**Kick-off: press transfer robot**

Small and medium stamping shops still move pressings by hand between single presses, with their arms under the ram. They want a machine for it that their own fitters can install and look after. We will build a floor-standing four-axis swing-arm transfer robot (swing, lift, reach, tool twist), 300 a year.

**The work**
- Pressings up to 3 kg, oiled, held by an upright flange. They must not drop if the power fails.
- Flat blanks need suction tools, with the vacuum supplied by the robot.
- At least 10 transfers a minute between places 90° apart, each with 300 mm in and out and 100 mm down and up.
- Placing within ±0.3 mm.

**Reach**
- Outermost tool position at least 1450 mm from the swing axis, with a straight stroke of at least 450 mm.
- Swing at least 150° each way; tool twist at least 180° each way.
- Pick-up and laying heights 1000 to 1200 mm above the floor, with 100 mm of lift above any of them.
- The tool enters between press columns 500 mm apart. Open dies stand 400 mm apart, and the 100 mm lift happens in that gap.

**Site**
- Base within 1100 x 800 mm of floor; anchoring is allowed.
- No more than 450 kg, for the shops' lifting gear.
- Single-phase 220 V, 3.5 kW. Compressed air at 0.5 MPa or more.
- Oil mist and metal dust. Electrical enclosure IP20.
- Wearing parts changed in place with hand tools; electrics reached from both sides.

**Interfaces and standards**
- Tool flange ISO 9409-1-31.5-4-M5.
- Signals to and from the press: ram at top, permit to stroke, press stop. Fence gate and outside reset.
- ISO 10218-1 and -2, EN 60204-1.

## Design

**What the transfer demands**

One transfer has two swings, four reach strokes, four lift strokes and two grips. I set 222°/s, 1000 mm/s and 500 mm/s, with ramps of 0.3, 0.15 and 0.1 s. That gives 2 x 0.71 + 4 x 0.45 + 4 x 0.30 + 2 x 0.09 = 4.6 s, or 13 a minute.

The hardest moment for the grip is a swing start at full radius. At 1.65 m and 3.9 rad/s, 3 kg pulls 64 N along the arc, 74 N outward and 29 N down, together 102 N.

I estimate the moving masses at 30 kg for the arm, 8 kg for the slide and 2 kg for the tool.

**Going straight in between the press columns**

A folding arm is the obvious alternative. At the brief's limits it has two 725 mm links. Drawn in to 1000 mm, its elbow stands √(725² − 500²) = 525 mm to one side, where it needs free space beside the robot, and a straight stroke takes three joints moving in step. A slide that telescopes out of a fixed beam stays on its line with one drive, so I take that. The stroke is 530 mm, from radius 1120 to 1650.

**Keeping the tip thin**

With the twist motor and gearbox directly over the spindle, 85 + 95 mm would stand on the slide. With 195 mm of tool below, that makes over 375 mm, and 475 mm with the lift. The dies leave 400. So the motor stands near the slide's rear end, and a toothed belt, 1700 mm long and 20 wide, runs inside the 60 x 40 x 3 tube to the spindle. From fingertip to the trunking on the tube is then 245 mm, or 345 with the lift.

Three kilograms bend the tube by 29.4 x 760³ / (3 x 69 000 x 143 000) = 0.44 mm. That repeats, so it is taught in.

**A column that does not sway**

The arm rises inside the column on two 25 mm rails. Its overhang puts about 300 N m on four blocks 110 mm apart in height, which is 1.4 kN a block. Each upright is steel, 50 x 100 mm. At 450 mm height 300 N m tips them by 300 000 x 450 / (210 000 x 8.3 million) = 0.08 mrad, or 0.13 mm at the tool. Aluminium would triple that.

The lift motor cannot sit on top of its screw. The screw is 70 mm off centre, so an 80 mm motor would reach 110 mm, and the hood's inner face is at 105.5. The motor stands on the centre line and drives by a 1:1 belt.

**Four drives against their loads**

- **Swing:** 4.8 N m x 81 x 0.8 = 311 N m rated, 930 peak. About 35 kg m² brought to speed in 0.3 s takes 450 N m, and 230 N m as a root mean square over the 4.6 s cycle. The RV-40E reducer's own bearings carry the column and its tilting moment of about 270 N m; that is to be confirmed with the supplier.
- **Lift:** 2.4 N m on a 10 mm lead at 0.9 efficiency gives about 1350 N. Raising 43 kg at 5 m/s² takes 640 N, and speeding up the screw and rotor about as much again, against a peak of 3900. The brake holds 3.2 N m against 0.7. The belt lies between brake and arm, so the arm falls if the belt breaks. Against that a spring brake must also go on the screw, with a sensor that closes it. Both are still to be worked out: the hood leaves the brake 71 mm across, the belt must still come off, and all twelve lanes of the conduit are taken.
- **Reach:** the same motor size on a 20 mm lead gives 680 N. The swing pulls the slide outward with about 260 N, its own ramp adds 90, and speeding up the screw and rotor about 200. A 10 mm lead would need 6000 rpm, twice the motor's speed.
- **Twist:** 8 N m, used at 450°/s. With a 0.3 s ramp it turns 0.3 kg m², which is 3 kg at a radius of 0.3 m.

**Holding an oiled flange**

Two air grippers press with 240 N a jaw. The tip is 82 mm below a 30 mm guide, so friction in the guide leaves 240 / 1.55 = 155 N. Four knurled, hardened C45 tips hold 4 x 155 x 0.4 = 248 N, against 102. The gripper valve is bistable and keeps the jaws closed without power. But a power cut can stop the compressor too, and air alone would then let go in time. So the grippers have closing springs of at least 60 N a jaw, which hold 4 x 60 / 1.55 x 0.4 = 62 N against the 29 N that 3 kg weigh at rest. The springs make the grippers 20 mm taller, and the fingers are shorter by as much, at 50 mm. A vacuum pump in the cabinet feeds a port in the tool bar for suction frames.

**Stopping a swing that runs away**

The free range is ±170°. At 171° a dog under the column meets a sleeved pin in the deck, and a vane trips a safety switch that cuts the swing drive's torque. The dog is clamped in slots and slips at about 9 kN, or 1700 N m, below the reducer's 2060. About 300 J are gone in 300 / 9 = 33 mm of the 40 mm available. Below 300 / 40 = 7.5 kN the slots run out, and the friction of a clamped joint can scatter that much. So the slip force is to be measured, and the screws' torque set by it.

**Standing still on the floor**

Unanchored, friction on the feet resists about 3900 N x 0.3 x 0.48 m = 560 N m. The swing's peak is 930, so each foot takes two M10 anchors. The welded stand is 960 x 700 mm, of 50 mm square tube.

**Lines across the swing**

A hollow reducer could carry the lines, but then the motor must stand beside its axis and the loom be threaded through. Instead one 44 mm conduit with twelve lanes hangs in a loop from the cabinet to the hood. Drag chains carry the lines on along lift and reach. Bellows close the slots of column and arm against dust.

**Making 300 a year**

- Most covers are 1.5 mm DC01, laser cut and folded. This asks for straight bends and open corners, and needs no press tools.
- Beam and cabinet posts repeat one section, so they are extruded. The posts alone take 4 x 0.515 x 300 = 618 m a year.
- Plates that locate rails, screws or bearings are milled. Seats that must line up are cut in one set-up.
- The stand is sawn tube, welded. The housing's cap is printed.
- Motors, drives, reducer, gearbox, screws, rails, grippers, pump and safety relay are bought.

**Building and servicing it**

Stand, cabinet floor, electrics and end panels come first, then the deck with its swing drive. Column, carriage, beam and slide follow, then lines and covers, and last the tool and the doors.

Both doors lift out, opening the electrics on each side. To change the twist belt, the wrist's lid and pulley come off, and the drive is lifted 50 mm on its saddle, which brings the belt up through a hatch. The lift belt is under the hood. Without air the grippers' springs shut open jaws. So before the air is turned off to change fingertips, a 20 mm block goes between the open fingers of each gripper.

**Verdict on the brief**

- Payload 3 kg: met on paper for a pressing whose centre lies close to its flange, grip 2.4 times the pull. One that reaches far to the side can tilt in the tips; to be tested on oiled parts. Such a pressing needs taller tips, worked out from its reach, and a flange tall enough for them.
- Hold without power: met on paper for pressings in the grippers, where the springs alone hold 2.1 times the weight. One that reaches far to the side tilts sooner on springs alone; to be tested. Missed for a blank on suction: the bistable valve keeps the line to the cups open, but the pump stops. That takes a vacuum tank with a check valve, its size to be found by a trial of how fast the cups leak.
- Vacuum: supplied by a 250 W pump through an M5 port. No suction frame is in the model, so cups and flow for a 3 kg blank are still to be worked out; flow to be tested.
- 10 a minute: 13 calculated; to be tested.
- ±0.3 mm: not shown. A lost motion of 1 arc minute, usual for such a reducer, makes 0.48 mm at radius 1650, or ±0.24, before the other axes add theirs. The errors of all axes must be summed before release, and the placing is to be tested.
- Radius 1450 and stroke 450: met, 1650 and 530.
- Swing and twist: met, ±170° and ±360°.
- Heights: met, fingertips 978 to 1318 mm. Only 18 mm is spare at the top, so taller tips need fingers shorter by as much.
- Columns: met; tool and hoses stay within about 150 mm of the centre line.
- Die gap: met only for pressings that reach less than 55 mm below the fingertips, since tool, slide and lift need 345 of the 400 mm and some clearance must remain. The buyer must say whether his hang lower.
- Floor: met, 960 x 700. The conduit loop hangs out beyond the stand at the fan end, and the fence must allow for it.
- 450 kg: about 400 estimated; to be weighed.
- 3.5 kW: motors and pump add up to 3450 W. The 24 V supply can add 156 W, so the axes must not all work at their rating together. The controller must cap the four drives' joint draw at 3000 W, which is still to be set up. With 250 for the pump and about 180 into the 24 V supply that makes 3430 W; to be measured. The hungriest move, the swing's ramp, takes 450 x 3.9 / 0.8 = 2200 W from its motor, so the cap leaves the cycle alone.
- Air at 0.5 MPa: the grippers need all of it for their 240 N, so a supply at the lower limit is to be tested.
- Oil mist and dust: to be tested in the cabinet. Bare fans would fill it with mist, so they blow in through oil-mist mats, which are changed from outside. The air leaves by the vents and the gaps at the doors, which need no mats while the fans run, and they run whenever the main switch is on. The finest mist still passes, so the cabinet needs regular cleaning. Pump 250 W, swing motor 225, drives 160, braking resistors 130, supply 25, and controller, fans, contactors and relays about 45 leave up to 835 W of heat inside. To keep it 15 K above the shop takes 3.1 x 835 / 15 = 173 m³/h, about half of what two such fans move without mats; to be measured. Bellows and wipers protect the guides.
- IP20: to be tested.
- Wearing parts: met for belts, bellows and fingertips; a ball screw or guide means dismantling the column or arm. I ask the buyer whether that will do.
- Access to the electrics: met, by an opening of 640 x 435 mm on each side.
- Tool flange: met, four M5 on a 31.5 mm circle, pilot 40 h8, recess 20 H7 and pin hole 5 H7.
- Press signals and safety standards: missed for the lift, as long as a broken belt lets the arm fall. Two-channel stop, gate, enabling switch, reset, press permit, ram-at-top signal and the press's own stop are provided; to be validated.

Some weak spots stay open. Swing, reach and twist have no holding brake, so how far they run on when the power fails is to be measured. The twist has only the controller's limits to protect its hoses; it needs a stop of its own that still leaves 180° each way. After a crash the column must be pushed back by hand.

The model that follows still lacks the screw's brake with its sensor, a suction frame, the vacuum tank with its check valve, the twist's stop, and taller tips for pressings that reach far to the side. These hold up its release.

design.py (build123d, millimetres) builds the pieces and their assembly, and ends with product, the parts list, where each made piece names the folder of its shop programs. Its other words: bodies: what moves as one, the first standing still; joins: how the copies of a body hold; joints: a tree, each at 0 in the pose drawn; after: joints that move first; holds_by: the pair that keeps a setting, or hand, or load; stops: copies that meet at the end of a range; couples: gears, screws, belts and cables; cables: drawn only; order: each copy with the way it comes from, and how far; show: about six seconds of the product at work; slings: cloth or cord fast to two bodies; in_place: wound, tied or threaded where it sits; yearly: how many are made in a year; spec: the ratings, loads, sizes and flows of such a product; drives: what moves each axis; tools: tool points with their payload; unit: two parts of one bought reducer or screw. Part 1 of 5:

FILE: design.py
"""Four-axis swing-arm press transfer robot: swing, lift, reach and tool twist."""
from functools import cache
from math import atan2, cos, degrees, hypot, pi, radians, sin, sqrt, tan

from build123d import *


def grid(us, vs):
    return [(u, v) for u in us for v in vs]


def both(size, middle=0):
    return (middle - size, middle + size)


def square(pitch, at=(0, 0)):
    return grid(both(pitch / 2, at[0]), both(pitch / 2, at[1]))


def ring(circle, count, start=0, at=(0, 0)):
    turns = [radians(start + 360 * k / count) for k in range(count)]
    return [(at[0] + circle / 2 * cos(a), at[1] + circle / 2 * sin(a)) for a in turns]


def row(first, pitch, count):
    return [first + pitch * k for k in range(count)]


# ---- Axes, as parked
SWING, SWING_RANGE = 8, 170
LIFT_DOWN, LIFT_STROKE = 250, 340
REACH_IN, REACH_STROKE = 70, 530
OVERTRAVEL = 5  # from each end of the lift's and the reach's stroke to its buffer
TWIST, TWIST_RANGE = -35, 360
SWING_RATIO, LIFT_LEAD, REACH_LEAD, TWIST_RATIO = 81, 10, 20, 16

# ---- Standards
PITCH = {3: 0.5, 4: 0.7, 5: 0.8, 6: 1, 8: 1.25, 10: 1.5, 12: 1.75, 16: 2, 20: 2.5}
CLEAR = {3: 3.4, 4: 4.5, 5: 5.5, 6: 6.6, 8: 9, 10: 11, 12: 13.5, 16: 17}
COUNTERBORE = {4: 8, 5: 9.5, 6: 11, 8: 14, 10: 17.5, 12: 20}
CAP_HEAD = {3: 5.5, 4: 7, 5: 8.5, 6: 10, 8: 13, 10: 16, 12: 18}
HEX_KEY = {3: 2.5, 4: 3, 5: 4, 6: 5, 8: 6, 10: 8, 12: 10}
DRILL_POINT, LEAD_IN, DOWEL, ARM_DOWEL = 118, 0.5, 6, 8
PLATE_BREAK = 0.5  # the chamfer on the cut edges of the deck and the base plate
SHEET_BREAK, END_BREAK = 0.3, 0.3
MASTER = 8.02  # each axis has two holes that a pin lines up, to zero its encoder
SKIN, LIGHT_T, BRACKET_T = 1.5, 3, 4  # sheet: covers, light brackets, and brackets that are tapped or carry a motor
# Servo flanges: square, pilot, bolt circle, bolt, flange thickness, shaft, shaft length, key
SERVO_60, SERVO_80, SERVO_130 = (60, 50, 70, 5, 7, 14, 30, 5), (80, 70, 90, 6, 8, 19, 35, 6), (130, 110, 145, 8, 12, 22, 55, 8)
# Profile rails: width, height, screw, counterbore depth, block width, length, height, hole pitch, gap under the block
GUIDE_25, GUIDE_15 = (23, 22, 6, 9, 48, 84, 40, 35, 5.5), (15, 12.5, 4, 5.3, 34, 57, 24, 26, 4.5)
RAIL_PITCH = 60
# Screw supports: square, flange, spigot, its length, bolt circle, bolt, bore
FK20, FK15 = (68, 22, 57, 30, 70, 6, 20), (52, 15, 40, 17, 50, 5, 15)
BELT_PITCH, BELT_BACK, LIFT_BELT_W, TWIST_BELT_W, PULLEY_EXTRA = 5, 2, 15, 20, 6.5  # HTD 5M; a pulley is so much higher than its belt is wide

# ---- Stand
TUBE, TUBE_WALL, TUBE_R = 50, 2.5, 5
STAND_W, STAND_L, STAND_Y, STAND_LOW, STAND_TOP = 700, 960, 190, 130, 380
STAND_X, STAND_ENDS = (STAND_W - TUBE) / 2, both((STAND_L - TUBE) / 2, STAND_Y)
TIERS = (STAND_LOW + TUBE / 2, STAND_TOP - TUBE / 2)
SEAT, SEAT_T, SEAT_HOLE = 150, 10, 115
PAD, PAD_T, PAD_HOLE = 120, 12, 85
FEET = grid(both(STAND_W / 2 - PAD_HOLE), both(STAND_L / 2 - PAD_HOLE, STAND_Y))
ANCHOR_HOLES = ring(64, 2, 90)  # in each foot, for M10 floor anchors
STAND_BOLTS = grid(both(STAND_W / 2 - TUBE - SEAT_HOLE), both(STAND_L / 2 - TUBE - SEAT_HOLE, STAND_Y))

# ---- Cabinet, of 40-series profiles with 8 mm slots
CAB_W, CAB_L, CAB_Y, CAB_R = 500, 800, 180, 40
CAB_ENDS = both(CAB_L / 2, CAB_Y)
BASE_T, POST_H, DECK_T, MAT_T = 25, 515, 15, 2
FLOOR = STAND_TOP + BASE_T
CEILING = FLOOR + POST_H
DECK = CEILING + DECK_T
PROFILE, POST, CORE, POST_THREAD = 40, 80, 6.8, 24
SLOT_DEEP = 12.5
T_SLOT = [(-4.1, 0), (4.1, 0), (4.1, -4), (10, -4), (10, -6.5), (4, -SLOT_DEEP), (-4, -SLOT_DEEP), (-10, -6.5), (-10, -4), (-4.1, -4)]
STRIP_SECTION = [(-4.05, 0), (4.05, 0), (4.05, -4), (4.5, -4), (3.9, -6), (3, -6), (3, -1.1), (-3, -1.1), (-3, -6), (-3.9, -6), (-4.5, -4), (-4.05, -4)]
LONG_RAIL, SHORT_RAIL, RAIL_PLAY = CAB_L - 2 * POST, CAB_W - 2 * POST, 0.25
RAIL_X, RAIL_ENDS = (CAB_W - PROFILE) / 2, both((CAB_L - PROFILE) / 2, CAB_Y)
RAIL_LEVELS = (FLOOR + PROFILE / 2, CEILING - PROFILE / 2)
POST_CORES = grid(both(RAIL_X), both(CAB_L / 2 - 60, CAB_Y)) + grid(both(CAB_W / 2 - 60), RAIL_ENDS)
SIDE_NUTS, END_NUTS = grid(both(RAIL_X), both(200, CAB_Y)), grid(both(100), RAIL_ENDS)
PANEL_H, PANEL_Z = POST_H - 2 * PROFILE - 1, FLOOR + POST_H / 2
PANEL_FLANGE, PANEL_SET, PANEL_SCREWS = 32, 1, both(185)
DOOR_PROUD, DOOR_FLANGE, DOOR_GAP = 4, 14, 3.5
OPENING, DOOR_SLOT_X = POST_H / 2 - PROFILE, DOOR_PROUD + PROFILE / 2  # from a door's middle to the rails, and from its face to their slots
HEM_W, DOOR_TILT, DOOR_STOPS = 7.6, 7.5, grid(both(RAIL_X), [CAB_Y])
LATCHES, LATCH_SCREWS, LATCH_THROW = grid(both(280), [140]), [(-9, -31), (9, 31)], 10
BOLT_Z, BOLT_W, BOLT_LUG = both(3.9, -DOOR_SLOT_X), 10, 8
FAN, FAN_DEEP, FAN_PITCH, FANS = 120, 38, 105, grid([0], (53, -104))
CONDUIT, CONDUIT_THREAD, CONDUIT_AT = 44, 50, (106, 146)
GLAND_W, GLAND_GAP = 70, 0.5  # the plate that carries the conduit lies flush in a slot of the fan panel
GLAND_LAP, GLAND_STUDS = 20, [*grid(both(46, CONDUIT_AT[0]), [205]), (CONDUIT_AT[0], CONDUIT_AT[1] - 46)]
CONDUIT_LANES, LANE_SIZES, LANE_TWIST = ring(25, 8, 22.5) + ring(10.5, 4, 90), (4, 7, 6, 6, 6, 6, 6, 6, 4, 5, 6, 4), -81
CLIP_SCREWS = grid([101], (24, -134))
FAN_LEAD, CLIP_W, CLIP_T, CLIP_REACH = 4, 10, 1, 10  # behind each of these screws a P-clip holds a fan's lead
PANEL_THREAD, MAINS_THREAD = 22, 30  # front panel
MAINS_AT, PRESS_AT, CAN_AT, PENDANT_SOCKET_AT, AIR_AT = grid(row(-120, 60, 5), [-20])
SWITCH_AT, MODE_AT, STOP_AT, GUARD_AT = *grid(row(-90, 90, 3), [130]), (0, 45)
PANEL_PARTS = [PRESS_AT, CAN_AT, PENDANT_SOCKET_AT, GUARD_AT, SWITCH_AT, MODE_AT, STOP_AT, AIR_AT]
CODING = {"pendant": 80, "press": 140, "CAN": 200, "guard": 260}  # degrees between the two keys of each 24 V socket
VENTS = grid(both(65), row(-170, 16, 6))
PUMP_AT, PUMP_FEET = (0, -95), grid(both(85), both(66))
RESISTOR_PITCH, RESISTOR_BODY, RESISTOR_FOOT = 158, 142, 4  # the braking resistors lie on the base plate, which is their heat sink
SWING_RESISTOR_AT, LIFT_RESISTOR_AT = (50, 15), (-180, 350)  # across the cabinet and along it
PENDANT_AT, PLUG_AT = (-40, 375), (-226, 500)
EARTH_AT, FRONT_EARTH_AT, FAN_EARTH_AT, DOOR_EARTH_AT, COLUMN_EARTH_AT = (120, 200), (-145, -60), (135, -150), (-150, -150), (10, -135)
STAR_T, STUD_FLANGE = 0.7, 0.8
# Backplate, as (y, z) from the cabinet's floor; units as width, height, depth
PLATE_T, PLATE_Y, PLATE_H, PLATE_SCREWS = 4, (130, 490), 480, grid([32], (170, 310, 450))
PLATE_SLOT, PLATE_SLOT_AT = (100, 24), (400, 255)
SWING_DRIVE, SERVO_DRIVE, CONTROLLER, SUPPLY, FILTER, REGULATOR = (80, 170, 180), (55, 170, 160), (150, 130, 50), (50, 130, 115), (60, 110, 50), (45, 130, 55)
SWING_DRIVE_AT, SERVO_DRIVES_AT = (190, 365), grid(row(285, 75, 3), [365])
CONTROLLER_AT, SUPPLY_AT, FILTER_AT, REGULATOR_AT = (225, 135), (345, 135), (430, 135), (390, 150)
EAR, EAR_T = 6, 3
DIN_AT, DIN_L, DIN_HOLES = (310, 400), 340, (-67, 87)
BREAKER, CONTACTOR, SAFETY_RELAY, TERMINALS, PERMIT_RELAY, PUMP_RELAY = (36, 85, 70), (45, 80, 85), (45, 100, 110), (100, 50, 45), (22.5, 100, 110), (16, 80, 75)
BREAKER_Y, CONTACTORS_Y, SAFETY_Y, TERMINALS_Y, PERMIT_Y, PUMP_RELAY_Y = 460, (416, 369), 320, 240, 174, 151
BOARD, BOARD_T, BOARD_AT, BOARD_HOLES, BOARD_LIFT = (160, 100), 1.6, (255, 215), grid(row(-74, 74, 3), both(44)), 6
BOARD_PORTS = {"supply": (52, 1), "safety": (24, 1), "controller": (-40, 1), "press": (37, -1), "brake": (-61, -1), "arm": (-23, -1), "fans": (-48, -1)}  # along its upper or lower edge

# ---- Swing, from the top of the deck
SWING_BASE_D, SWING_BASE_H, SPIGOT_D, SPIGOT_H = 236, 20, 196, 50
BASE_BOLTS = ring(216, 8, 22.5)
RV_D, RV_PILOT, RV_OUT, RV_BOLTS, RV_OUT_BOLTS = 190, 160, 135, ring(175, 16), ring(96, 6, 30)  # RV-40E reducer
RV_SEAT, RV_FLANGE, RV_BOTTOM, RV_TOP, RV_HUB, RV_PINION = 5, 24, -17, 48, 40, 30
SEAL_D, SEAL_Z, GREASE_FLOOR, FOOT_RING = 55, -36, -20, (50, 2)
SEAL_LEAD_IN = (36, 6)  # DIN 3760: the small diameter and the length of the cone that opens the lip
FOOT_DOWEL, SWING_MASTER_AT, GREASE_PORTS, GREASE_OUTLET = (48, 0), (0, -107), [(0, -74), (-74, 0)], (0, 12)
FOOT_SLOT = (8, DOWEL + 0.03, 11)  # length, width, depth: it points at the swing axis, so the pilot centres the foot and the dowel only clocks it
SWING_STOP_R, STOP_PIN, STOP_SLEEVE, STOP_COLLAR, STOP_TOP = 190, 25, 40, 4, 40
STOP_DOG, STOP_SLIP, STOP_POCKET, STOP_DOG_SCREWS = (20, 46, 35), 40, 12, grid([0], both(13, -SWING_STOP_R))
LIMIT_R, LIMIT_VANE, LIMIT_GAP = 145, (40, 25, 12), 2  # the overtravel switch and its vane
LIMIT_AT, LIMIT_VANE_SCREWS = (0, LIMIT_R), grid(both(12), [-LIMIT_R])
BUFFER, REACH_BUFFER, DOOR_BUFFER = (30, 20), (25, 30), (20, 10)  # diameter, height

# ---- Column, from the underside of its foot
COLUMN_Z, COLUMN_H, COLUMN_X = DECK + 45, 604, 107
INNER_X, PLATE = COLUMN_X - SKIN, 20
COLUMN_TOP, FOOT_RECESS = COLUMN_H + PLATE, DECK + RV_TOP - COLUMN_Z
FOOT_Y, TOP_Y = (-218, 93), (-283, 96)  # the frame inside the covers
UPRIGHT_X, UPRIGHT_Y = (INNER_X - 50, INNER_X), (-60, 40)
LIFT_RAIL_X, LIFT_RAIL_L, LIFT_RAIL_HOLES = 77, 570, row(42, RAIL_PITCH, 10)
UPRIGHT_BOLTS, UPRIGHT_DOWELS = grid([80], (-22, 20)), [(75, -1), (94, -48)]
LIFT_SCREW_AT, LIFT_MOTOR_AT, LIFT_TEETH, LIFT_PULLEY_Z = (70, -160), (0, -45), 30, 665
MOTOR_STAND_TOP, MOTOR_STAND_SCREWS = 700, grid(both(90), (-72, -3))
LIFT_BUFFERS = grid(both(30), [-110])
LIFT_BEARING, LIFT_MASTER_AT = (17, 35, 10), (-10, 70)  # 6003; the holes line up as parked
LIFT_CHAIN_W, LIFT_CHAIN_T, LIFT_CHAIN_X, LIFT_CHAIN_Y, LIFT_LOOP = 26, 28, -89.5, (-241, -123), 235
LIFT_CHAIN_ROWS, SHELF = 3, 1
LIFT_CHAIN_SCREWS = grid(both(7, LIFT_CHAIN_X), [LIFT_CHAIN_Y[0] - 9])
ENTRY_Y, ENTRY_Z, ENTRY_SCREWS = -251, 663, grid(both(36), [-274])
LAMP_Y, LAMP_Z = -215, 704
SEAM_Y, SEAM_SCREWS = -39.5, row(28, 137, 5)
FRONT_Y, FRONT_X, SLOT_X = 97, 118, 58
REAR_LINE = [(-286, COLUMN_H), (-286, 433), (-221, 0)]
SIDE_LINE = [(-284, COLUMN_H), (-201, 530), (-132, 0)]
SIDE_STUDS = [(-189, 500), (-164, 345), (-128, 40)]
WINDOW_X, WINDOW_Z = 82, (45, 565)
HOOD_TOP, HOOD_SCREWS = 880, grid(row(69, -110.5, 4), [COLUMN_H + 9])
HOOD_FRONT = [(99, COLUMN_H), (99, 831), (52, HOOD_TOP), (-125, HOOD_TOP)]
HOOD_REAR = [(-127, HOOD_TOP), (-127, 810), (-286, 726), (-286, COLUMN_H)]
HOOD_SPLIT = (-53, 795)
BELLOWS_W, BELLOWS_DEEP, REAR_BELLOWS_Y, FRONT_BELLOWS_Y = 150, 20, (-208, -240), 82

# ---- Arm, from the reach screw's axis
ARM_Z = 377
CARRIAGE_X, CARRIAGE_Y, CARRIAGE_Z = 102, (-120, -100), (-82, 112)  # all under the covers
LIFT_BLOCKS, BLOCK_PADS, CABLE_WINDOW = grid(both(LIFT_RAIL_X), (-40, 70)), (-53, 83), (48, 96)
NUT_BRACKET_X, NUT_BRACKET_Y, NUT_BRACKET_Z = (42, 98), (-195, CARRIAGE_Y[0]), (-15, 45)
NUT_BRACKET_SCREWS, LIFT_NUT_SCREWS = grid((51, 89), (6, 24)), ring(51, 4, 45, LIFT_SCREW_AT)
LIFT_CHAIN_END, CARRIAGE_CHAIN_SCREWS = 52, grid(both(7, LIFT_CHAIN_X), [70])
BEAM_X, CHANNEL_X, BEAM_Z, BEAM_FLOOR, SHOULDER = 50, 30, (-34, 30), -24, 3
BEAM_END, NOSE_ANGLE, NOSE_SCREW_UP = 840, 40, 30
REACH_RAIL_X, REACH_RAIL_Y, REACH_RAIL_HOLES = 38, (135, 890), row(155, RAIL_PITCH, 13)
CHEEK_T, CHEEK_LINE = 15, [(-100, 30), (95, 30), (95, 78), (50, 78), (-70, 111), (-100, 111)]
CHEEK_BOLTS, BEAM_BOLTS, BRIDGE_SCREW_Y = (55, 97), (-60, 5, 70), 63
CHEEK_DOWEL_Z, BEAM_DOWELS, REACH_MASTER_Z = 76, (-28, 38), 20
MOUNT_X, MOUNT_Y = 40, (-200, CARRIAGE_Y[0])
MOUNT_SPIGOT, MOUNT_RECESS = 76, 3  # H7/h7, on the axis of the screw support's seat
SUPPORT_Y = CARRIAGE_Y[0] + MOUNT_RECESS
COUPLING_Y, COUPLING_SCREWS = (-190, -145), (-178, -152)
SCREW_BLOCKS, SCREW_BLOCK_T, SCREW_BLOCK_SCREWS, REACH_BUFFER_Z = (165, 825), 30, grid(both(23), both(8)), 38
REACH_JOURNAL = SCREW_BLOCKS[1] - SCREW_BLOCK_T / 2 + 5
ARM_Y, ARM_TOP, TOP_BELLOWS_W, TOP_BELLOWS_H, TOP_SLOT_X = (110, 985), 126, 100, 26, 43
ARM_LINE = [(51.5, -27), (51.5, -12), (68, 48), (51.5, 88), (51.5, ARM_TOP), (TOP_SLOT_X, ARM_TOP)]
ARM_SCREWS = grid(row(228, 116, 6), [-20])
NOSE_KNEE = (BEAM_END + (44 - BEAM_Z[0]) * tan(radians(NOSE_ANGLE)), 44)
BOX_Y, BOX_SCREWS = (110, 410), grid((190, 292), [-45])
BOX_LINE = [(-53, 88), (-105, 88), (-128, 62), (-118.5, -19), (-118.5, -51)]
TRAY_H, TRAY_SCREWS = 24, grid(both(REACH_RAIL_X), (150, 380))
ARM_CHAIN_W, ARM_CHAIN_T, ARM_CHAIN_X, ARM_CHAIN_Y, ARM_CHAIN_LOOP = 40, 25, -92, 360, 835
STUB_X, STUB_Y, STUB_Z, STUB_SPLIT, STUB_SCREWS = 55, (-355, -198), (-52, 47), -5, grid(both(20), [-165])
NAMEPLATE = (58, 72)

# ---- Slide, from the underside of its tube at the wrist motor's axis
SLIDE_Y, SLIDE_Z, WRIST_Y = 400, 66, 790
SLIDE_W, SLIDE_H, SLIDE_WALL, SLIDE_ENDS = 60, 40, 3, (-146, 639.5)
REACH_BLOCKS = grid(both(REACH_RAIL_X), (-145, -20))  # all under the covers
SLED_T, SADDLE_LOW, SADDLE_TOP, SADDLE_SCREWS = 12, 31, 50, grid(both(36), (-140, -95, 20))
SADDLE_X, SADDLE_Y, SADDLE_WALL, JACK_Z, TUBE_DOWELS = TOP_SLOT_X - 1.5, (-168, 70), 10, 37, grid([0], (-135, 15))
BELT_TAKE_UP, BELT_SLACK, BELT_HATCH_W, BELT_HATCH_Y = 2, 8, 48, (-50, 32)  # the saddle's travel back and forward, and the opening under it
DOG_Y, DOG_SCREWS = (-115, -85), grid(both(14), (-107, -93))
REACH_NUT_SCREWS = [(x * 23.5 * cos(radians(30)), z * 23.5 * sin(radians(30))) for x, z in square(2)]
GEARBOX_H, GEARBOX_SCREWS, WRIST_TEETH, WRIST_PULLEY_Z, WASHER_SINK = 85, ring(52, 4, 45), 24, 8, 5.5
DECKLET_Z, DECKLET_SCREWS, VALVE_SCREWS, HOSE_Y = (62, 62 + BRACKET_T), grid(both(22), [60]), grid((-14, 22), [-55]), 44
MOVING_END_Y = 105
HOUSING_Y, NECK_Y, HOUSING_SCREW_Z = 77, 59, 98
HOUSING_LINE = [(45, 69), (60, 95), (60, 213), (48, 228), (48, 245)]
CAP_H, GAUGE_AT = 17, (-56, 137)
HEAD_JOINT, HEAD_END, HEAD_FLOOR, LID_T, TONGUE = 640, 825, 11, 4, 60
TRUNKING, TRUNKING_Y = (30, 10), (140, 570)
STRAP_Y = (690, 710)
HEAD_ROWS, LID_SCREWS, CARTRIDGE_SCREWS = (589, 629), grid([0], (715, 740)), ring(49, 4, 45)
HEAD_SCREWS, HEAD_DOWELS, TWIST_MASTER_Y = grid(both(15), HEAD_ROWS), grid([0], HEAD_ROWS), -44
CARTRIDGE_D, CARTRIDGE_H, CARTRIDGE_SPIGOT = 60, 15, 40
SHIM_T = 0.3  # under the spindle's bearings; peeled at assembly so that the seated cartridge nips their outer rings by 0.01 to 0.035
FLANGE_Z, FLANGE_D = -43, 50
FLANGE_PILOT, FLANGE_RECESS, FLANGE_STEP, FLANGE_SCREWS, FLANGE_DOWEL = 40, 20, 6, ring(31.5, 4, 45), ring(31.5, 1, 90)  # ISO 9409-1-31.5-4-M5: 40 h8, 20 H7, pin hole 5 H7

# ---- Tool, from the face of the flange
BAR, BAR_Z, GRIPPERS = (64, 220), (-7, 3), both(80)
BAR_T = BAR_Z[1] - BAR_Z[0]
GRIPPER, GRIPPER_SCREW_X, GRIPPER_PORTS = (84, 50, 66), 22, {"close": (-8, -12), "open": (8, -12)}
PORT_L, BRANCH_X, BRANCH_L = 10, 5, 26
VACUUM_AT, SENSOR_AT, MAGNET_AT, AIR_PORTS = *grid(row(-20, 20, 3), [42]), grid(both(20), [-42])
FINGER_X, FINGER_D, FINGER_L, JAW_Z, TIP_D, TIP_H = 19.5, 18, 50, -90, 22, 12
FINGER_STROKE, JAW_GUIDE = 9, (-9, 21)  # a jaw's guide, from its finger's axis
TIPS_MEET = FINGER_X - TIP_D / 2  # 0.5 before the jaws' end, so the thinnest sheet gets the full force

# ---- Each link's frame
DECK_TOP = Pos(0, 0, DECK)
COLUMN = Pos(0, 0, COLUMN_Z) * Rot(0, 0, SWING)
ARM = COLUMN * Pos(0, 0, ARM_Z)
SLIDE = ARM * Pos(0, SLIDE_Y, SLIDE_Z)
WRIST = SLIDE * Pos(0, WRIST_Y, 0)
TOOL = WRIST * Pos(0, 0, FLANGE_Z) * Rot(0, 0, TWIST)
BACKPLATE = Pos(0, 0, FLOOR)
FAN_PANEL = Pos(0, CAB_ENDS[0] + PANEL_SET, PANEL_Z)
FRONT_PANEL = Pos(0, CAB_ENDS[1] - PANEL_SET, PANEL_Z) * Rot(0, 0, 180)
DOORS = [Pos(0, CAB_Y, PANEL_Z) * Rot(0, 0, a) * Pos(-CAB_W / 2 - DOOR_PROUD, 0, 0) for a in (0, 180)]


# ======== Features

CUT = Mode.SUBTRACT
AXES = {"x": Vector(1, 0, 0), "y": Vector(0, 1, 0), "z": Vector(0, 0, 1)}


def on(side, level, pattern=((0, 0),), frame=Location()):
    """Places on the face that looks toward side ("+z", "-x"); the pattern gives the two other coordinates."""
    out = AXES[side[1]] * (1 if side[0] == "+" else -1)
    across = AXES["x"] if side[1] == "z" else AXES["z"].cross(out)
    spots = [{"x": (level, u, v), "y": (u, level, v), "z": (u, v, level)}[side[1]] for u, v in pattern]
    return [frame * Plane(spot, across, out).location for spot in spots]


def mirrored(pattern):
    return [(-u, v) for u, v in pattern] + list(pattern)


def corners(half_x, half_y, y, z):
    """The corners of a rectangle, each turned so that its x and y point inward."""
    return [Pos(sx * half_x, y + sy * half_y, z) * Rot(0, 0, a) for sx, sy, a in ((-1, -1, 0), (1, -1, 90), (1, 1, 180), (-1, 1, 270))]


def outline(points):
    """A sketch through the points; a third number rounds that corner."""
    flat = [p[:2] for p in points]
    clockwise = sum((b[0] - a[0]) * (b[1] + a[1]) for a, b in zip(flat, flat[1:] + flat[:1])) > 0
    with BuildSketch() as sketch:
        Polygon(*(flat[::-1] if clockwise else flat), align=None)
        for u, v, r in (p for p in points if len(p) == 3):
            fillet(sketch.vertices().sort_by_distance((u, v, 0))[0], r)
    return sketch.sketch


def rectangle(u, v, r=0):
    return outline([(*p, r) if r else p for p in ((u[0], v[0]), (u[1], v[0]), (u[1], v[1]), (u[0], v[1]))])


def beside(line, t):
    """The line that runs t to the left of this one."""
    points = [Vector(*p) for p in line]
    left = [AXES["z"].cross(b - a).normalized() for a, b in zip(points, points[1:])]
    left = [left[0], *((a + b) / (1 + a.dot(b)) for a, b in zip(left, left[1:])), left[-1]]
    return [((p + n * t).X, (p + n * t).Y) for p, n in zip(points, left)]


def folded(line, t=SKIN, r=None):
    """The section of a folded sheet: the metal lies left of the line, and bends have an inner radius r."""
    r, near, far = r or t, list(line), beside(line, t)
    for k in range(1, len(line) - 1):
        a, b, c = (Vector(*p) for p in line[k - 1:k + 2])
        turns_left = (b - a).cross(c - b).Z > 0
        near[k], far[k] = (*near[k], r + t * turns_left), (*far[k], r + t * (not turns_left))
    return outline(near + far[::-1])


def prism(axis, span, sketch, mode=Mode.ADD):
    """Extrudes the sketch along an axis, over the span."""
    plane = {"x": Plane.YZ, "y": Plane.XZ, "z": Plane.XY}[axis]
    extrude(Pos(AXES[axis] * min(span)) * (plane * sketch), abs(span[1] - span[0]), dir=AXES[axis], mode=mode)


def block(x, y, z, mode=Mode.ADD):
    with Locations((min(x), min(y), min(z))):
        Box(abs(x[1] - x[0]), abs(y[1] - y[0]), abs(z[1] - z[0]), align=Align.MIN, mode=mode)


def turned(profile, places=(Location(),), mode=Mode.ADD):
    """Revolves a profile of (diameter, height) points about z, at each place; a third number rounds that corner."""
    face = (Plane.XZ * outline([(d / 2, *rest) for d, *rest in profile])).face()
    with Locations(*places):
        add(Solid.revolve(face, 360, Axis.Z), mode=mode)


def rod(d, z, places=(Location(),), mode=Mode.ADD, bore=0):
    turned([(bore, z[0]), (d, z[0]), (d, z[1]), (bore, z[1])], places, mode)


def hexagon(flats):
    return outline(ring(flats / cos(radians(30)), 6))


def point(d):
    return d / 2 / tan(radians(DRILL_POINT / 2))


def holes(places, d, depth):
    rod(d, (-depth, 0), places, CUT)


def blind(places, d, depth):
    turned([(0, 0), (d, 0), (d, -depth), (0, -depth - point(d))], places, CUT)


def tapped(places, size, depth):
    """Blind threads, drilled three pitches deeper."""
    core, drilled = round(size - PITCH[size] + 0.01, 1), depth + 3 * PITCH[size]
    turned([(0, 0), (size, 0), (size, -depth), (core, -depth), (core, -drilled), (0, -drilled - point(core))], places, CUT)


def counterbored(places, size, sink, depth):
    turned([(0, 0), (COUNTERBORE[size], 0), (COUNTERBORE[size], -sink), (CLEAR[size], -sink), (CLEAR[size], -depth), (0, -depth)], places, CUT)


def countersunk(places, size, depth):
    head = 2.24 * size  # ISO 10642
    turned([(0, 0), (head, 0), (CLEAR[size], (CLEAR[size] - head) / 2), (CLEAR[size], -depth), (0, -depth)], places, CUT)


def seat(places, d, depth):
    """An H7 bore with its lead-in."""
    turned([(0, 0), (d + 2 * LEAD_IN, 0), (d, -LEAD_IN), (d, -depth), (0, -depth)], places, CUT)


def slots(axis, span, pattern, length, width, angle=0):
    with BuildSketch() as sketch:
        with Locations(*pattern):
            SlotOverall(length, width, rotation=angle)
    prism(axis, span, sketch.sketch, CUT)


def break_edges(sheet, size):
    """Chamfers the cut edges on both sides of a sheet or plate, all but those of small round holes; 0 leaves them as cut."""
    if not size:
        return
    meeting = {}
    for face in sheet.faces():
        for edge in face.edges():
            meeting.setdefault(edge, []).append(face)
    tangent = {edge for edge, pair in meeting.items() if pair[0].normal_at(edge @ 0.5).dot(pair[-1].normal_at(edge @ 0.5)) > 0.999}
    sides = list(sheet.faces().sort_by(SortBy.AREA)[-2:])
    for side in sides:  # from the two largest faces on round the bends
        sides.extend(face for edge in side.edges() if edge in tangent for face in meeting[edge] if face not in sides)
    chamfer([edge for side in sides for edge in side.edges() if edge not in tangent and not (edge.is_closed and edge.radius < 20)], size)


def break_ends(bar, axis):
    """Chamfers the edges of both sawn ends."""
    ends = [face for face in bar.faces().filter_by(GeomType.PLANE) if abs(face.normal_at().dot(AXES[axis])) > 0.5]
    chamfer([edge for end in ends for edge in end.edges()], END_BREAK)


def ears(size, at=(0, 0)):
    return grid([at[0]], both(size[1] / 2 + EAR, at[1]))


def flange_holes(servo, at=(0, 0)):
    return ring(servo[2], 4, 45, at)


def block_holes(guide, blocks):
    return [hole for at in blocks for hole in square(guide[7], at)]


UNIT_SCREWS = [hole for size, at in ((SWING_DRIVE, SWING_DRIVE_AT), *((SERVO_DRIVE, at) for at in SERVO_DRIVES_AT), (CONTROLLER, CONTROLLER_AT), (SUPPLY, SUPPLY_AT), (FILTER, FILTER_AT)) for hole in ears(size, at)]
DIN_SCREWS = [(DIN_AT[0] + u, DIN_AT[1]) for u in DIN_HOLES]
BOARD_SCREWS = [(BOARD_AT[0] + u, BOARD_AT[1] + v) for u, v in BOARD_HOLES]
PUMP_SCREWS = [(PUMP_AT[0] + u, PUMP_AT[1] + v) for u, v in PUMP_FEET]
RESISTOR_SCREWS = ring(RESISTOR_PITCH, 2, 180, SWING_RESISTOR_AT) + ring(RESISTOR_PITCH, 2, 270, LIFT_RESISTOR_AT)
FAN_SCREWS = [hole for at in FANS for hole in square(FAN_PITCH, at)]
NOSE_SCREWS = [Pos(x, BEAM_END, BEAM_Z[0]) * Rot(-90 - NOSE_ANGLE, 0, 0) * Pos(0, -NOSE_SCREW_UP, 0) for x in both(REACH_RAIL_X)]
BLOCK_SCREWS = [(x, middle + y) for middle in SCREW_BLOCKS for x, y in SCREW_BLOCK_SCREWS]
FIXED_END_SCREWS = grid(both(12, ARM_CHAIN_X), [ARM_CHAIN_Y - 12])
MOVING_END_SCREWS = grid(both(12, ARM_CHAIN_X), [MOVING_END_Y - 12])


# ======== Stand

def stand_tube(length, vented=True):
    with BuildPart() as tube:
        prism("x", both(length / 2), rectangle(both(TUBE / 2), both(TUBE / 2), TUBE_R))
        prism("x", both(length / 2), rectangle(both(TUBE / 2 - TUBE_WALL), both(TUBE / 2 - TUBE_WALL), TUBE_R - TUBE_WALL), CUT)
        break_ends(tube, "x")
        if vented:  # lets the air out while it is welded shut
            holes(on("-z", -TUBE / 2), 3.4, TUBE_WALL)
    return tube.part


def make_stand_top_rail():  # its ends stay open
    return stand_tube(STAND_L, vented=False)


def make_stand_bottom_rail():
    return stand_tube(STAND_L - 2 * TUBE)


def make_stand_cross_rail():
    return stand_tube(STAND_W - 2 * TUBE)


def make_stand_corner_post():
    return stand_tube(STAND_TOP - STAND_LOW - TUBE)


def make_stand_middle_post():
    return stand_tube(STAND_TOP - STAND_LOW - 2 * TUBE)


def make_stand_seat_plate():
    with BuildPart() as plate:
        prism("z", (-SEAT_T, 0), outline([(0, 0), (SEAT, 0), (SEAT, SEAT, 5), (0, SEAT)]))
        holes(on("+z", 0, [(SEAT_HOLE, SEAT_HOLE)]), 10, SEAT_T)
    return plate.part


def make_stand_foot_plate():
    with BuildPart() as plate:
        prism("z", (-PAD_T, 0), rectangle((0, PAD), (0, PAD), 5))
        holes(on("+z", 0, [(PAD_HOLE, PAD_HOLE)]), 20, PAD_T)
    return plate.part


# ======== Cabinet

def cabinet_plan(inset=0):
    return rectangle(both(CAB_W / 2 - inset), both(CAB_L / 2 - inset, CAB_Y), CAB_R - inset)


def make_base_plate(edge_break=PLATE_BREAK):
    with BuildPart() as plate:
        prism("z", (0, BASE_T), cabinet_plan())
        break_edges(plate, edge_break)
        countersunk(on("-z", 0, POST_CORES), 8, BASE_T)
        countersunk(on("-z", 0, SIDE_NUTS + END_NUTS), 6, BASE_T)
        holes(on("+z", BASE_T, STAND_BOLTS), CLEAR[10], BASE_T)
        tapped(on("+z", BASE_T, PUMP_SCREWS + PLATE_SCREWS + [EARTH_AT]), 6, 15)
        tapped(on("+z", BASE_T, RESISTOR_SCREWS), 4, 8)
    return plate.part


def make_deck(edge_break=PLATE_BREAK):
    with BuildPart() as deck:
        prism("z", (-DECK_T, 0), cabinet_plan())
        holes(on("+z", 0), SPIGOT_D + 1, DECK_T)
        break_edges(deck, edge_break)
        holes(on("+z", 0, BASE_BOLTS), 8, DECK_T)
        holes(on("+z", 0, [(0, SWING_STOP_R)]), CLEAR[16], DECK_T)
        holes(on("+z", 0, [LIMIT_AT]), 12.5, DECK_T)
        countersunk(on("+z", 0, POST_CORES), 8, DECK_T)
        countersunk(on("+z", 0, SIDE_NUTS + END_NUTS), 6, DECK_T)
    return deck.part


def make_deck_mat():
    with BuildPart() as mat:
        prism("z", (0, MAT_T), cabinet_plan(2))
        holes(on("+z", MAT_T), SWING_BASE_D + 2, MAT_T)
        holes(on("+z", MAT_T, [(0, SWING_STOP_R)]), STOP_SLEEVE + 2, MAT_T)
        holes(on("+z", MAT_T, [LIMIT_AT]), 26, MAT_T)
    return mat.part


def slotted(length, cell, sides):
    """T-slots in the named sides of one 40 mm cell, and its core hole."""
    for angle in sides:
        prism("z", (0, length), Pos(*cell) * Rot(0, 0, angle) * Pos(0, PROFILE / 2) * outline(T_SLOT), CUT)
    holes(on("+z", length, [cell]), CORE, length)


def make_corner_post():
    mid = PROFILE / 2
    cells = [(POST - mid, mid), (mid, POST - mid)]
    with BuildPart() as post:
        prism("z", (0, POST_H), outline([(0, 0, CAB_R - 0.5), (POST, 0, 1.5), (POST, PROFILE, 1.5), (PROFILE, PROFILE, 1.5), (PROFILE, POST, 1.5), (0, POST, 1.5)]))
        prism("z", (0, POST_H), outline([(4, 4, CAB_R - 4.5), (46, 4, 1), (46, 11, 1), (51, 16, 1), (51, 24, 1), (39, 36, 1), (36, 36), (36, 39, 1), (24, 51, 1), (16, 51, 1), (11, 46, 1), (4, 46, 1)]), CUT)
        break_ends(post, "z")
        slotted(POST_H, cells[0], (0, 180, 270))
        slotted(POST_H, cells[1], (0, 90, 270))
        holes(on("+z", POST_H, cells) + on("-z", 0, cells), 8, POST_THREAD)
    return post.part


def frame_rail(length):
    with BuildPart() as rail:
        prism("z", (RAIL_PLAY, length - RAIL_PLAY), rectangle(both(PROFILE / 2), both(PROFILE / 2), 1.5))
        slotted(length, (0, 0), (0, 90, 180, 270))
        for u, v in square(30):
            prism("z", (0, length), rectangle(both(2.5, u), both(2.5, v), 1), CUT)
    return rail.part


def make_long_rail():
    return frame_rail(LONG_RAIL)


def make_short_rail():
    return frame_rail(SHORT_RAIL)


def slot_strip(length):
    with BuildPart() as strip:
        prism("y", both(length / 2 - 1), outline(STRIP_SECTION))
    return strip.part


def make_post_strip():
    return slot_strip(POST_H)


def make_long_strip():
    return slot_strip(LONG_RAIL)


def make_short_strip():
    return slot_strip(SHORT_RAIL)


def end_panel():
    """Its width is toleranced to the minus side; the screws spring the flanges out to the posts."""
    half = SHORT_RAIL / 2
    prism("z", both(PANEL_H / 2), folded([(-half, PANEL_FLANGE), (-half, 0), (half, 0), (half, PANEL_FLANGE)]))
    screws = grid([PROFILE / 2 - PANEL_SET], PANEL_SCREWS)
    holes(on("+x", half, screws) + on("-x", -half, screws), CLEAR[6], SKIN)


def gland_outline(width, top=PANEL_H / 2):
    """A tongue from the top of the fan panel down, round about the conduit."""
    x, z = CONDUIT_AT
    with BuildSketch() as sketch:
        add(rectangle(both(width / 2, x), (z, top)))
        with Locations(CONDUIT_AT):
            Circle(width / 2)
    return sketch.sketch


def make_fan_panel(edge_break=SHEET_BREAK):
    with BuildPart() as panel:
        end_panel()
        holes(on("-y", 0, FANS), FAN - 4, SKIN)
        holes(on("-y", 0, FAN_SCREWS + CLIP_SCREWS), CLEAR[4], SKIN)
        prism("y", (0, SKIN), gland_outline(GLAND_W + 2 * GLAND_GAP), CUT)
        break_edges(panel, edge_break)
    return panel.part


def make_gland_plate():
    with BuildPart() as plate:
        prism("y", (0, SKIN), gland_outline(GLAND_W))
        holes(on("-y", 0, [CONDUIT_AT]), CONDUIT_THREAD + 0.5, SKIN)
    return plate.part


def make_gland_backing():
    with BuildPart() as plate:
        prism("y", (SKIN, 2 * SKIN), gland_outline(GLAND_W + 2 * GLAND_LAP))
        holes(on("-y", SKIN, [CONDUIT_AT]), CONDUIT_THREAD + 0.5, SKIN)
        holes(on("-y", SKIN, GLAND_STUDS), 8.2, SKIN)
    return plate.part


def make_front_panel(edge_break=SHEET_BREAK):
    with BuildPart() as panel:
        end_panel()
        holes(on("-y", 0, PANEL_PARTS), PANEL_THREAD + 0.5, SKIN)
        holes(on("-y", 0, [MAINS_AT]), MAINS_THREAD + 0.5, SKIN)
        slots("y", (0, SKIN), VENTS, 110, 6)
        break_edges(panel, edge_break)
    return panel.part


def make_door(edge_break=SHEET_BREAK):
    half, top, sill, bend = LONG_RAIL / 2 - 1, OPENING - 1.5, DOOR_GAP - OPENING, 2 * SKIN + 0.5
    (lip, back), heel, span = both(HEM_W / 2, DOOR_SLOT_X), HEM_W / 2 - SLOT_DEEP - OPENING, both(half - bend)
    with BuildPart() as door:
        # an open hem fills the bottom rail's slot and cocks in it, so the unlatched door leans out and stays
        rod(HEM_W, span, on("+y", 0, [(DOOR_SLOT_X, heel)]), bore=HEM_W - 2 * SKIN)
        block((lip, back), span, (heel, sill), CUT)
        block((back - SKIN, back), span, (heel, sill))
        prism("y", span, folded([(DOOR_FLANGE, top), (0, top), (0, sill), (lip, sill), (lip, heel)]))
        prism("z", (sill + bend, top - bend), folded([(DOOR_FLANGE, half), (0, half), (0, -half), (DOOR_FLANGE, -half)]))
        for y, z in LATCHES:
            prism("x", (0, SKIN), rectangle(both(13.2, y), both(42.2, z), 3), CUT)
        break_edges(door, edge_break)
    return door.part


def make_backplate(edge_break=SHEET_BREAK):
    (rear, front), bend = PLATE_Y, 2 * PLATE_T + 1
    with BuildPart() as plate:
        prism("y", (rear + bend, front - bend), folded([(0, PLATE_H), (0, 0), (45, 0)], PLATE_T))
        prism("z", (bend, PLATE_H), folded([(25, front), (0, front), (0, rear), (25, rear)], PLATE_T))
        holes(on("+z", PLATE_T, PLATE_SCREWS), CLEAR[6], PLATE_T)
        holes(on("-x", 0, UNIT_SCREWS + DIN_SCREWS + ears(REGULATOR, REGULATOR_AT)), 4, PLATE_T)
        holes(on("-x", 0, BOARD_SCREWS), 4.2, PLATE_T)
        slots("x", (0, PLATE_T), [PLATE_SLOT_AT], *PLATE_SLOT)
        break_edges(plate, edge_break)
    return plate.part


def make_interface_board():
    with BuildPart() as board:
        prism("z", (0, BOARD_T), rectangle(both(BOARD[0] / 2), both(BOARD[1] / 2)))
        holes(on("+z", BOARD_T, BOARD_HOLES), 3.2, BOARD_T)
    return board.part


# ======== Swing

SWING_BASE_OUTSIDE = [(SPIGOT_D - 2, -SPIGOT_H), (SPIGOT_D, 1 - SPIGOT_H), (SPIGOT_D, 0), (SWING_BASE_D, 0), (SWING_BASE_D, SWING_BASE_H - 1), (SWING_BASE_D - 2, SWING_BASE_H)]
SWING_BASE_UPPER = [(RV_D + 3, SWING_BASE_H), (RV_D + 1, SWING_BASE_H - 1), (RV_D + 1, RV_SEAT), (RV_PILOT + 2, RV_SEAT), (RV_PILOT, RV_SEAT - 1), (RV_PILOT, GREASE_FLOOR),
                    (SEAL_D + 2, GREASE_FLOOR), (SEAL_D, GREASE_FLOOR - 1), (SEAL_D, SEAL_Z), (SEAL_D - 7, SEAL_Z), (SEAL_D - 7, 7 - SPIGOT_H)]
SWING_BASE_LOWER = [(SERVO_130[1] + 2, -SPIGOT_H), (SERVO_130[1], 1 - SPIGOT_H), (SERVO_130[1], 7 - SPIGOT_H)]


def make_swing_base():
    with BuildPart() as base:
        turned(SWING_BASE_OUTSIDE + SWING_BASE_UPPER + SWING_BASE_LOWER[::-1])
        counterbored(on("+z", SWING_BASE_H, BASE_BOLTS), 8, 9, SWING_BASE_H)
        tapped(on("+z", RV_SEAT, RV_BOLTS), 8, 19)
        holes(on("+z", SWING_BASE_H, [SWING_MASTER_AT]), MASTER, SWING_BASE_H)
        tapped(on("-z", -SPIGOT_H, flange_holes(SERVO_130)), 8, 16)
        tapped(on("-z", -SPIGOT_H, GREASE_PORTS), 6, 10)
        holes(on("-z", -SPIGOT_H, GREASE_PORTS), 5, SPIGOT_H + GREASE_FLOOR)
    return base.part


STOP_POST = [(STOP_PIN - 2, STOP_TOP + 1), (STOP_PIN, STOP_TOP), (STOP_PIN, STOP_COLLAR), (STOP_SLEEVE, STOP_COLLAR)]
STOP_STUD = [(13, -DECK_T - 19), (16, -DECK_T - 17.5), (16, 0), (STOP_SLEEVE, 0)]


def make_swing_stop_pin():
    with BuildPart() as pin:
        turned([(0, STOP_POST[0][1]), *STOP_POST, *STOP_STUD[::-1], (0, STOP_STUD[0][1])])
    return pin.part


def make_stop_dog():
    width, length, high = STOP_DOG
    with BuildPart() as dog:
        block(both(width / 2), both(length / 2, -SWING_STOP_R), (-high, 0))
        tapped(on("+z", 0, STOP_DOG_SCREWS), 10, 23)
    return dog.part


def make_limit_vane():
    length, width, thick = LIMIT_VANE
    with BuildPart() as vane:
        block(both(length / 2), both(width / 2, -LIMIT_R), (-thick, 0))
        holes(on("+z", 0, LIMIT_VANE_SCREWS), 6, thick)
    return vane.part


# ======== Column

def make_column_foot():
    length, width, depth = FOOT_SLOT
    with BuildPart() as foot:
        prism("z", (0, PLATE), rectangle(both(INNER_X - 2), FOOT_Y, 6))
        seat(on("-z", 0), RV_OUT, FOOT_RECESS)
        slots("z", (FOOT_RECESS, FOOT_RECESS + depth), [FOOT_DOWEL], length, width)
        chamfer(foot.edges(Select.LAST).group_by(Axis.Z)[0], LEAD_IN)
        holes(on("-z", 0), FOOT_RING[0] + 2 * FOOT_RING[1], FOOT_RECESS + 1.5)  # for the O-ring round the reducer's bore
        holes(on("+z", PLATE, [GREASE_OUTLET]), 6, PLATE)  # inside that O-ring, above the gearing
        holes(on("+z", PLATE, RV_OUT_BOLTS), CLEAR[10], PLATE)
        holes(on("+z", PLATE, LIMIT_VANE_SCREWS), CLEAR[6], PLATE)
        counterbored(on("-z", 0, mirrored(UPRIGHT_BOLTS)), 12, 12.5, PLATE)
        holes(on("+z", PLATE, mirrored(UPRIGHT_DOWELS)), DOWEL + 0.02, PLATE)
        holes(on("+z", PLATE, [SWING_MASTER_AT]), MASTER, PLATE)
        prism("z", (PLATE - STOP_POCKET, PLATE), rectangle(both(STOP_SLIP + 11), both(24, -SWING_STOP_R), 10), CUT)
        slots("z", (0, PLATE), STOP_DOG_SCREWS, 2 * STOP_SLIP + CLEAR[10], CLEAR[10])  # the stop dog slips along these in a crash
        seat(on("+z", PLATE, [LIFT_SCREW_AT]), LIFT_BEARING[1], 13)
        holes(on("+z", PLATE, [LIFT_SCREW_AT]), 29, 15)
        tapped(on("+z", PLATE, LIFT_BUFFERS), 6, 12)
    return foot.part


def make_right_upright():
    (inner, outer), (rear, front), shoulder = UPRIGHT_X, UPRIGHT_Y, LIFT_RAIL_X + GUIDE_25[0] / 2
    with BuildPart() as upright:
        prism("z", (PLATE, COLUMN_H), outline([(inner, rear), (shoulder, rear), (shoulder, rear - 4), (outer, rear - 4), (outer, front), (inner, front)]))
        tapped(on("-y", rear, grid([LIFT_RAIL_X], LIFT_RAIL_HOLES)), 6, 14)
        tapped(on("+x", outer, grid([SEAM_Y], SEAM_SCREWS)), 4, 9)
        holes(on("+x", outer, [LIFT_MASTER_AT], Pos(0, 0, ARM_Z)), MASTER, outer - inner)
        for side, level in (("-z", PLATE), ("+z", COLUMN_H)):
            tapped(on(side, level, UPRIGHT_BOLTS), 12, 26)
            blind(on(side, level, UPRIGHT_DOWELS), DOWEL - 0.02, 11)
    return upright.part


def make_left_upright():
    with BuildPart() as upright:
        add(make_right_upright())
        mirror(about=Plane.YZ, mode=Mode.REPLACE)
    return upright.part

def make_column_top():
    with BuildPart() as top:
        prism("z", (COLUMN_H, COLUMN_TOP), rectangle(both(INNER_X), TOP_Y, 15))
        prism("z", (COLUMN_H, COLUMN_TOP), rectangle(both(LIFT_CHAIN_W / 2 - 1, LIFT_CHAIN_X), (LIFT_CHAIN_Y[0], LIFT_CHAIN_Y[0] + LIFT_CHAIN_T + 2), 5.5), CUT)
        seat(on("+z", COLUMN_TOP, [LIFT_SCREW_AT]), FK20[2], PLATE)
        counterbored(on("+z", COLUMN_TOP, mirrored(UPRIGHT_BOLTS)), 12, 12.5, PLATE)
        holes(on("+z", COLUMN_TOP, mirrored(UPRIGHT_DOWELS)), DOWEL + 0.02, PLATE)
        holes(on("+z", COLUMN_TOP, ring(FK20[4], 4, 45, LIFT_SCREW_AT) + MOTOR_STAND_SCREWS + ENTRY_SCREWS + LIFT_BUFFERS + [COLUMN_EARTH_AT]), 6, PLATE)
        tapped(on("-z", COLUMN_H, LIFT_CHAIN_SCREWS), 4, 10)
        tapped(on("+x", INNER_X, HOOD_SCREWS) + on("-x", -INNER_X, HOOD_SCREWS), 4, 8)
        holes(on("+x", INNER_X, HOOD_SCREWS[2:3]), 4, 12)  # this thread runs out into the screw support's seat
    return top.part


def make_lift_motor_stand():
    foot, leg, toe = COLUMN_TOP + BRACKET_T, 64, 104
    with BuildPart() as stand:
        prism("y", (-86, 12), folded([(toe, foot), (leg, foot), (leg, MOTOR_STAND_TOP), (-leg, MOTOR_STAND_TOP), (-leg, foot), (-toe, foot)], BRACKET_T))
        holes(on("+z", MOTOR_STAND_TOP, [LIFT_MOTOR_AT]), SERVO_80[1] + 0.4, BRACKET_T)
        holes(on("+z", MOTOR_STAND_TOP, flange_holes(SERVO_80, LIFT_MOTOR_AT)), CLEAR[6], BRACKET_T)
        slots("z", (COLUMN_TOP, foot), MOTOR_STAND_SCREWS, 13, CLEAR[6], 90)  # belt tension
    return stand.part


def make_conduit_bracket():
    with BuildPart() as bracket:
        prism("x", both(46), folded([(TOP_Y[0] + 1, COLUMN_TOP), (ENTRY_Y, COLUMN_TOP), (ENTRY_Y, LAMP_Z - LIGHT_T), (LAMP_Y + 20, LAMP_Z - LIGHT_T)], LIGHT_T))
        holes(on("+y", ENTRY_Y, [(0, ENTRY_Z)]), CONDUIT_THREAD + 0.5, LIGHT_T)
        holes(on("+z", COLUMN_TOP + LIGHT_T, ENTRY_SCREWS), CLEAR[6], LIGHT_T)
        holes(on("+z", LAMP_Z, [(0, LAMP_Y)]), CLEAR[12], LIGHT_T)
    return bracket.part


def make_front_cover(edge_break=SHEET_BREAK):
    lap = COLUMN_X + SKIN
    with BuildPart() as cover:
        prism("z", both(COLUMN_H / 2), folded([(lap, SEAM_Y - 7), (lap, -30), (FRONT_X, -21), (FRONT_X, FRONT_Y), (SLOT_X, FRONT_Y)]))
        holes(on("+x", lap, [(SEAM_Y, z - COLUMN_H / 2) for z in SEAM_SCREWS]), CLEAR[4], SKIN)
        break_edges(cover, edge_break)
    return cover.part


def make_side_cover(edge_break=SHEET_BREAK):
    with BuildPart() as cover:
        prism("x", both(SKIN / 2), outline([(-25, 0), (-25, COLUMN_H), (SIDE_LINE[0][0], COLUMN_H), (SIDE_LINE[0][0], COLUMN_H - 2), *SIDE_LINE[1:]]))
        holes(on("+x", SKIN / 2, grid([SEAM_Y], SEAM_SCREWS)), CLEAR[4], SKIN)
        holes(on("+x", SKIN / 2, SIDE_STUDS), 4, SKIN)
        break_edges(cover, edge_break)
    return cover.part


def make_rear_cheek(edge_break=SHEET_BREAK):
    with BuildPart() as cheek:
        prism("x", both(SKIN / 2), outline([*REAR_LINE, (-106, 0), (-178, 550), (-240, COLUMN_H)]))
        holes(on("+x", SKIN / 2, SIDE_STUDS), CLEAR[4], SKIN)
        break_edges(cheek, edge_break)
    return cheek.part


def make_rear_surround(edge_break=SHEET_BREAK):
    with BuildPart() as surround:
        prism("x", both(INNER_X - SKIN), folded([REAR_LINE[0], REAR_LINE[1], (REAR_LINE[2][0], 0.3)]))
        prism("y", (-300, -200), rectangle(both(WINDOW_X), WINDOW_Z, 3), CUT)
        break_edges(surround, edge_break)
    return surround.part


def hood_cheek(edge, screws, edge_break):
    with BuildPart() as cheek:
        prism("x", both(SKIN / 2), outline(edge))
        holes(on("+x", SKIN / 2, screws), CLEAR[4], SKIN)
        break_edges(cheek, edge_break)
    return cheek.part


def make_front_hood_cheek(edge_break=SHEET_BREAK):
    y, z = HOOD_SPLIT
    return hood_cheek([*HOOD_FRONT, (y + 0.3, z), (y + 0.3, COLUMN_H)], HOOD_SCREWS[:2], edge_break)


def make_rear_hood_cheek(edge_break=SHEET_BREAK):
    y, z = HOOD_SPLIT
    return hood_cheek([*HOOD_REAR, (y - 0.3, COLUMN_H), (y - 0.3, z), (HOOD_REAR[0][0] + SKIN, HOOD_TOP)], HOOD_SCREWS[2:], edge_break)


def make_front_hood(edge_break=SHEET_BREAK):
    with BuildPart() as hood:
        prism("x", both(INNER_X), folded(HOOD_FRONT))
        break_edges(hood, edge_break)
    return hood.part


ROOF_SLOPE = atan2(HOOD_REAR[1][1] - HOOD_REAR[2][1], HOOD_REAR[1][0] - HOOD_REAR[2][0])
ROOF = Pos(0, LAMP_Y, HOOD_REAR[2][1] + (LAMP_Y - HOOD_REAR[2][0]) * tan(ROOF_SLOPE)) * Rot(degrees(ROOF_SLOPE), 0, 0)


def make_rear_hood(edge_break=SHEET_BREAK):
    with BuildPart() as hood:
        prism("x", both(INNER_X), folded(HOOD_REAR))
        slots("y", both(3, HOOD_REAR[2][0]), [(0, COLUMN_H)], 184, 64, 90)
        extrude(ROOF * rectangle(both(14), both(35), 13), 3, both=True, mode=CUT)
        break_edges(hood, edge_break)
    return hood.part


def make_lamp_apron():  # closes the lamp's slot from inside, so that no finger reaches the belt
    with BuildPart() as apron:
        prism("z", (-MAT_T, 0), rectangle(both(26), both(47), 6))
        slots("z", (-MAT_T, 0), [(0, -(SKIN + MAT_T / 2) * tan(ROOF_SLOPE))], 24, 19, 90)
    return apron.part


# ======== Arm

def make_lift_carriage():
    (rear, front), edge = CARRIAGE_Y, LIFT_RAIL_X - GUIDE_25[4] / 2
    with BuildPart() as carriage:
        prism("y", CARRIAGE_Y, rectangle(both(CARRIAGE_X), CARRIAGE_Z, 4))
        prism("y", CARRIAGE_Y, rectangle(both(26), CABLE_WINDOW, 10), CUT)
        for z in BLOCK_PADS:  # the right-hand blocks are pushed against these; the left-hand ones follow their rail
            prism("y", (front, front + SHOULDER), rectangle((edge - 6, edge), both(15, z), 1))
        holes(on("-y", rear, grid(both(REACH_RAIL_X), [CHEEK_DOWEL_Z])), ARM_DOWEL + 0.02, PLATE)
        seat(on("-y", rear), MOUNT_SPIGOT, MOUNT_RECESS)
        seat(on("-y", SUPPORT_Y), FK15[2], PLATE)
        holes(on("-y", rear, ring(FK15[4], 4, 45)), 5, PLATE)
        counterbored(on("-y", rear, block_holes(GUIDE_25, LIFT_BLOCKS)), 6, 7, PLATE)
        counterbored(on("-y", rear, grid(both(REACH_RAIL_X), CHEEK_BOLTS)), 8, 9, PLATE)
        counterbored(on("+y", front, NUT_BRACKET_SCREWS + flange_holes(SERVO_80)), 6, 7, PLATE)
        tapped(on("-y", rear, CARRIAGE_CHAIN_SCREWS), 4, 10)
    return carriage.part


def make_lift_nut_bracket():
    low, high = NUT_BRACKET_Z
    with BuildPart() as bracket:
        prism("z", NUT_BRACKET_Z, rectangle(NUT_BRACKET_X, NUT_BRACKET_Y, 2))
        holes(on("+z", high, [LIFT_SCREW_AT]), 40.5, high - low)  # the nut finds its place before its screws are tightened
        tapped(on("+z", high, LIFT_NUT_SCREWS), 6, 17)
        tapped(on("+y", NUT_BRACKET_Y[1], NUT_BRACKET_SCREWS), 6, 14)
    return bracket.part


def make_arm_cheek():
    with BuildPart() as cheek:
        prism("x", both(CHEEK_T / 2), outline([(*p, 10) if k == 3 else p for k, p in enumerate(CHEEK_LINE)]))
        tapped(on("-y", CARRIAGE_Y[1], grid([0], CHEEK_BOLTS)), 8, 21)
        tapped(on("-z", BEAM_Z[1], grid([0], BEAM_BOLTS)), 8, 22)
        blind(on("-y", CARRIAGE_Y[1], [(0, CHEEK_DOWEL_Z)]) + on("-z", BEAM_Z[1], grid([0], BEAM_DOWELS)), ARM_DOWEL - 0.02, 11)
        holes(on("+x", CHEEK_T / 2, [LIFT_MASTER_AT]), MASTER, CHEEK_T)
        tapped(on("+z", CHEEK_LINE[2][1], [(0, BRIDGE_SCREW_Y)]), 4, 8)
    return cheek.part


BEAM_TOP = BEAM_Z[1] + SHOULDER
BEAM_SIDE = [(BEAM_X, BEAM_Z[0], 1), (BEAM_X, BEAM_TOP), (CHANNEL_X, BEAM_TOP), (CHANNEL_X, BEAM_FLOOR + 0.5, 2), (13, BEAM_FLOOR + 0.5), (13, BEAM_FLOOR - 0.5)]
BEAM_SECTION = BEAM_SIDE + [(-p[0], *p[1:]) for p in BEAM_SIDE[::-1]]  # as extruded
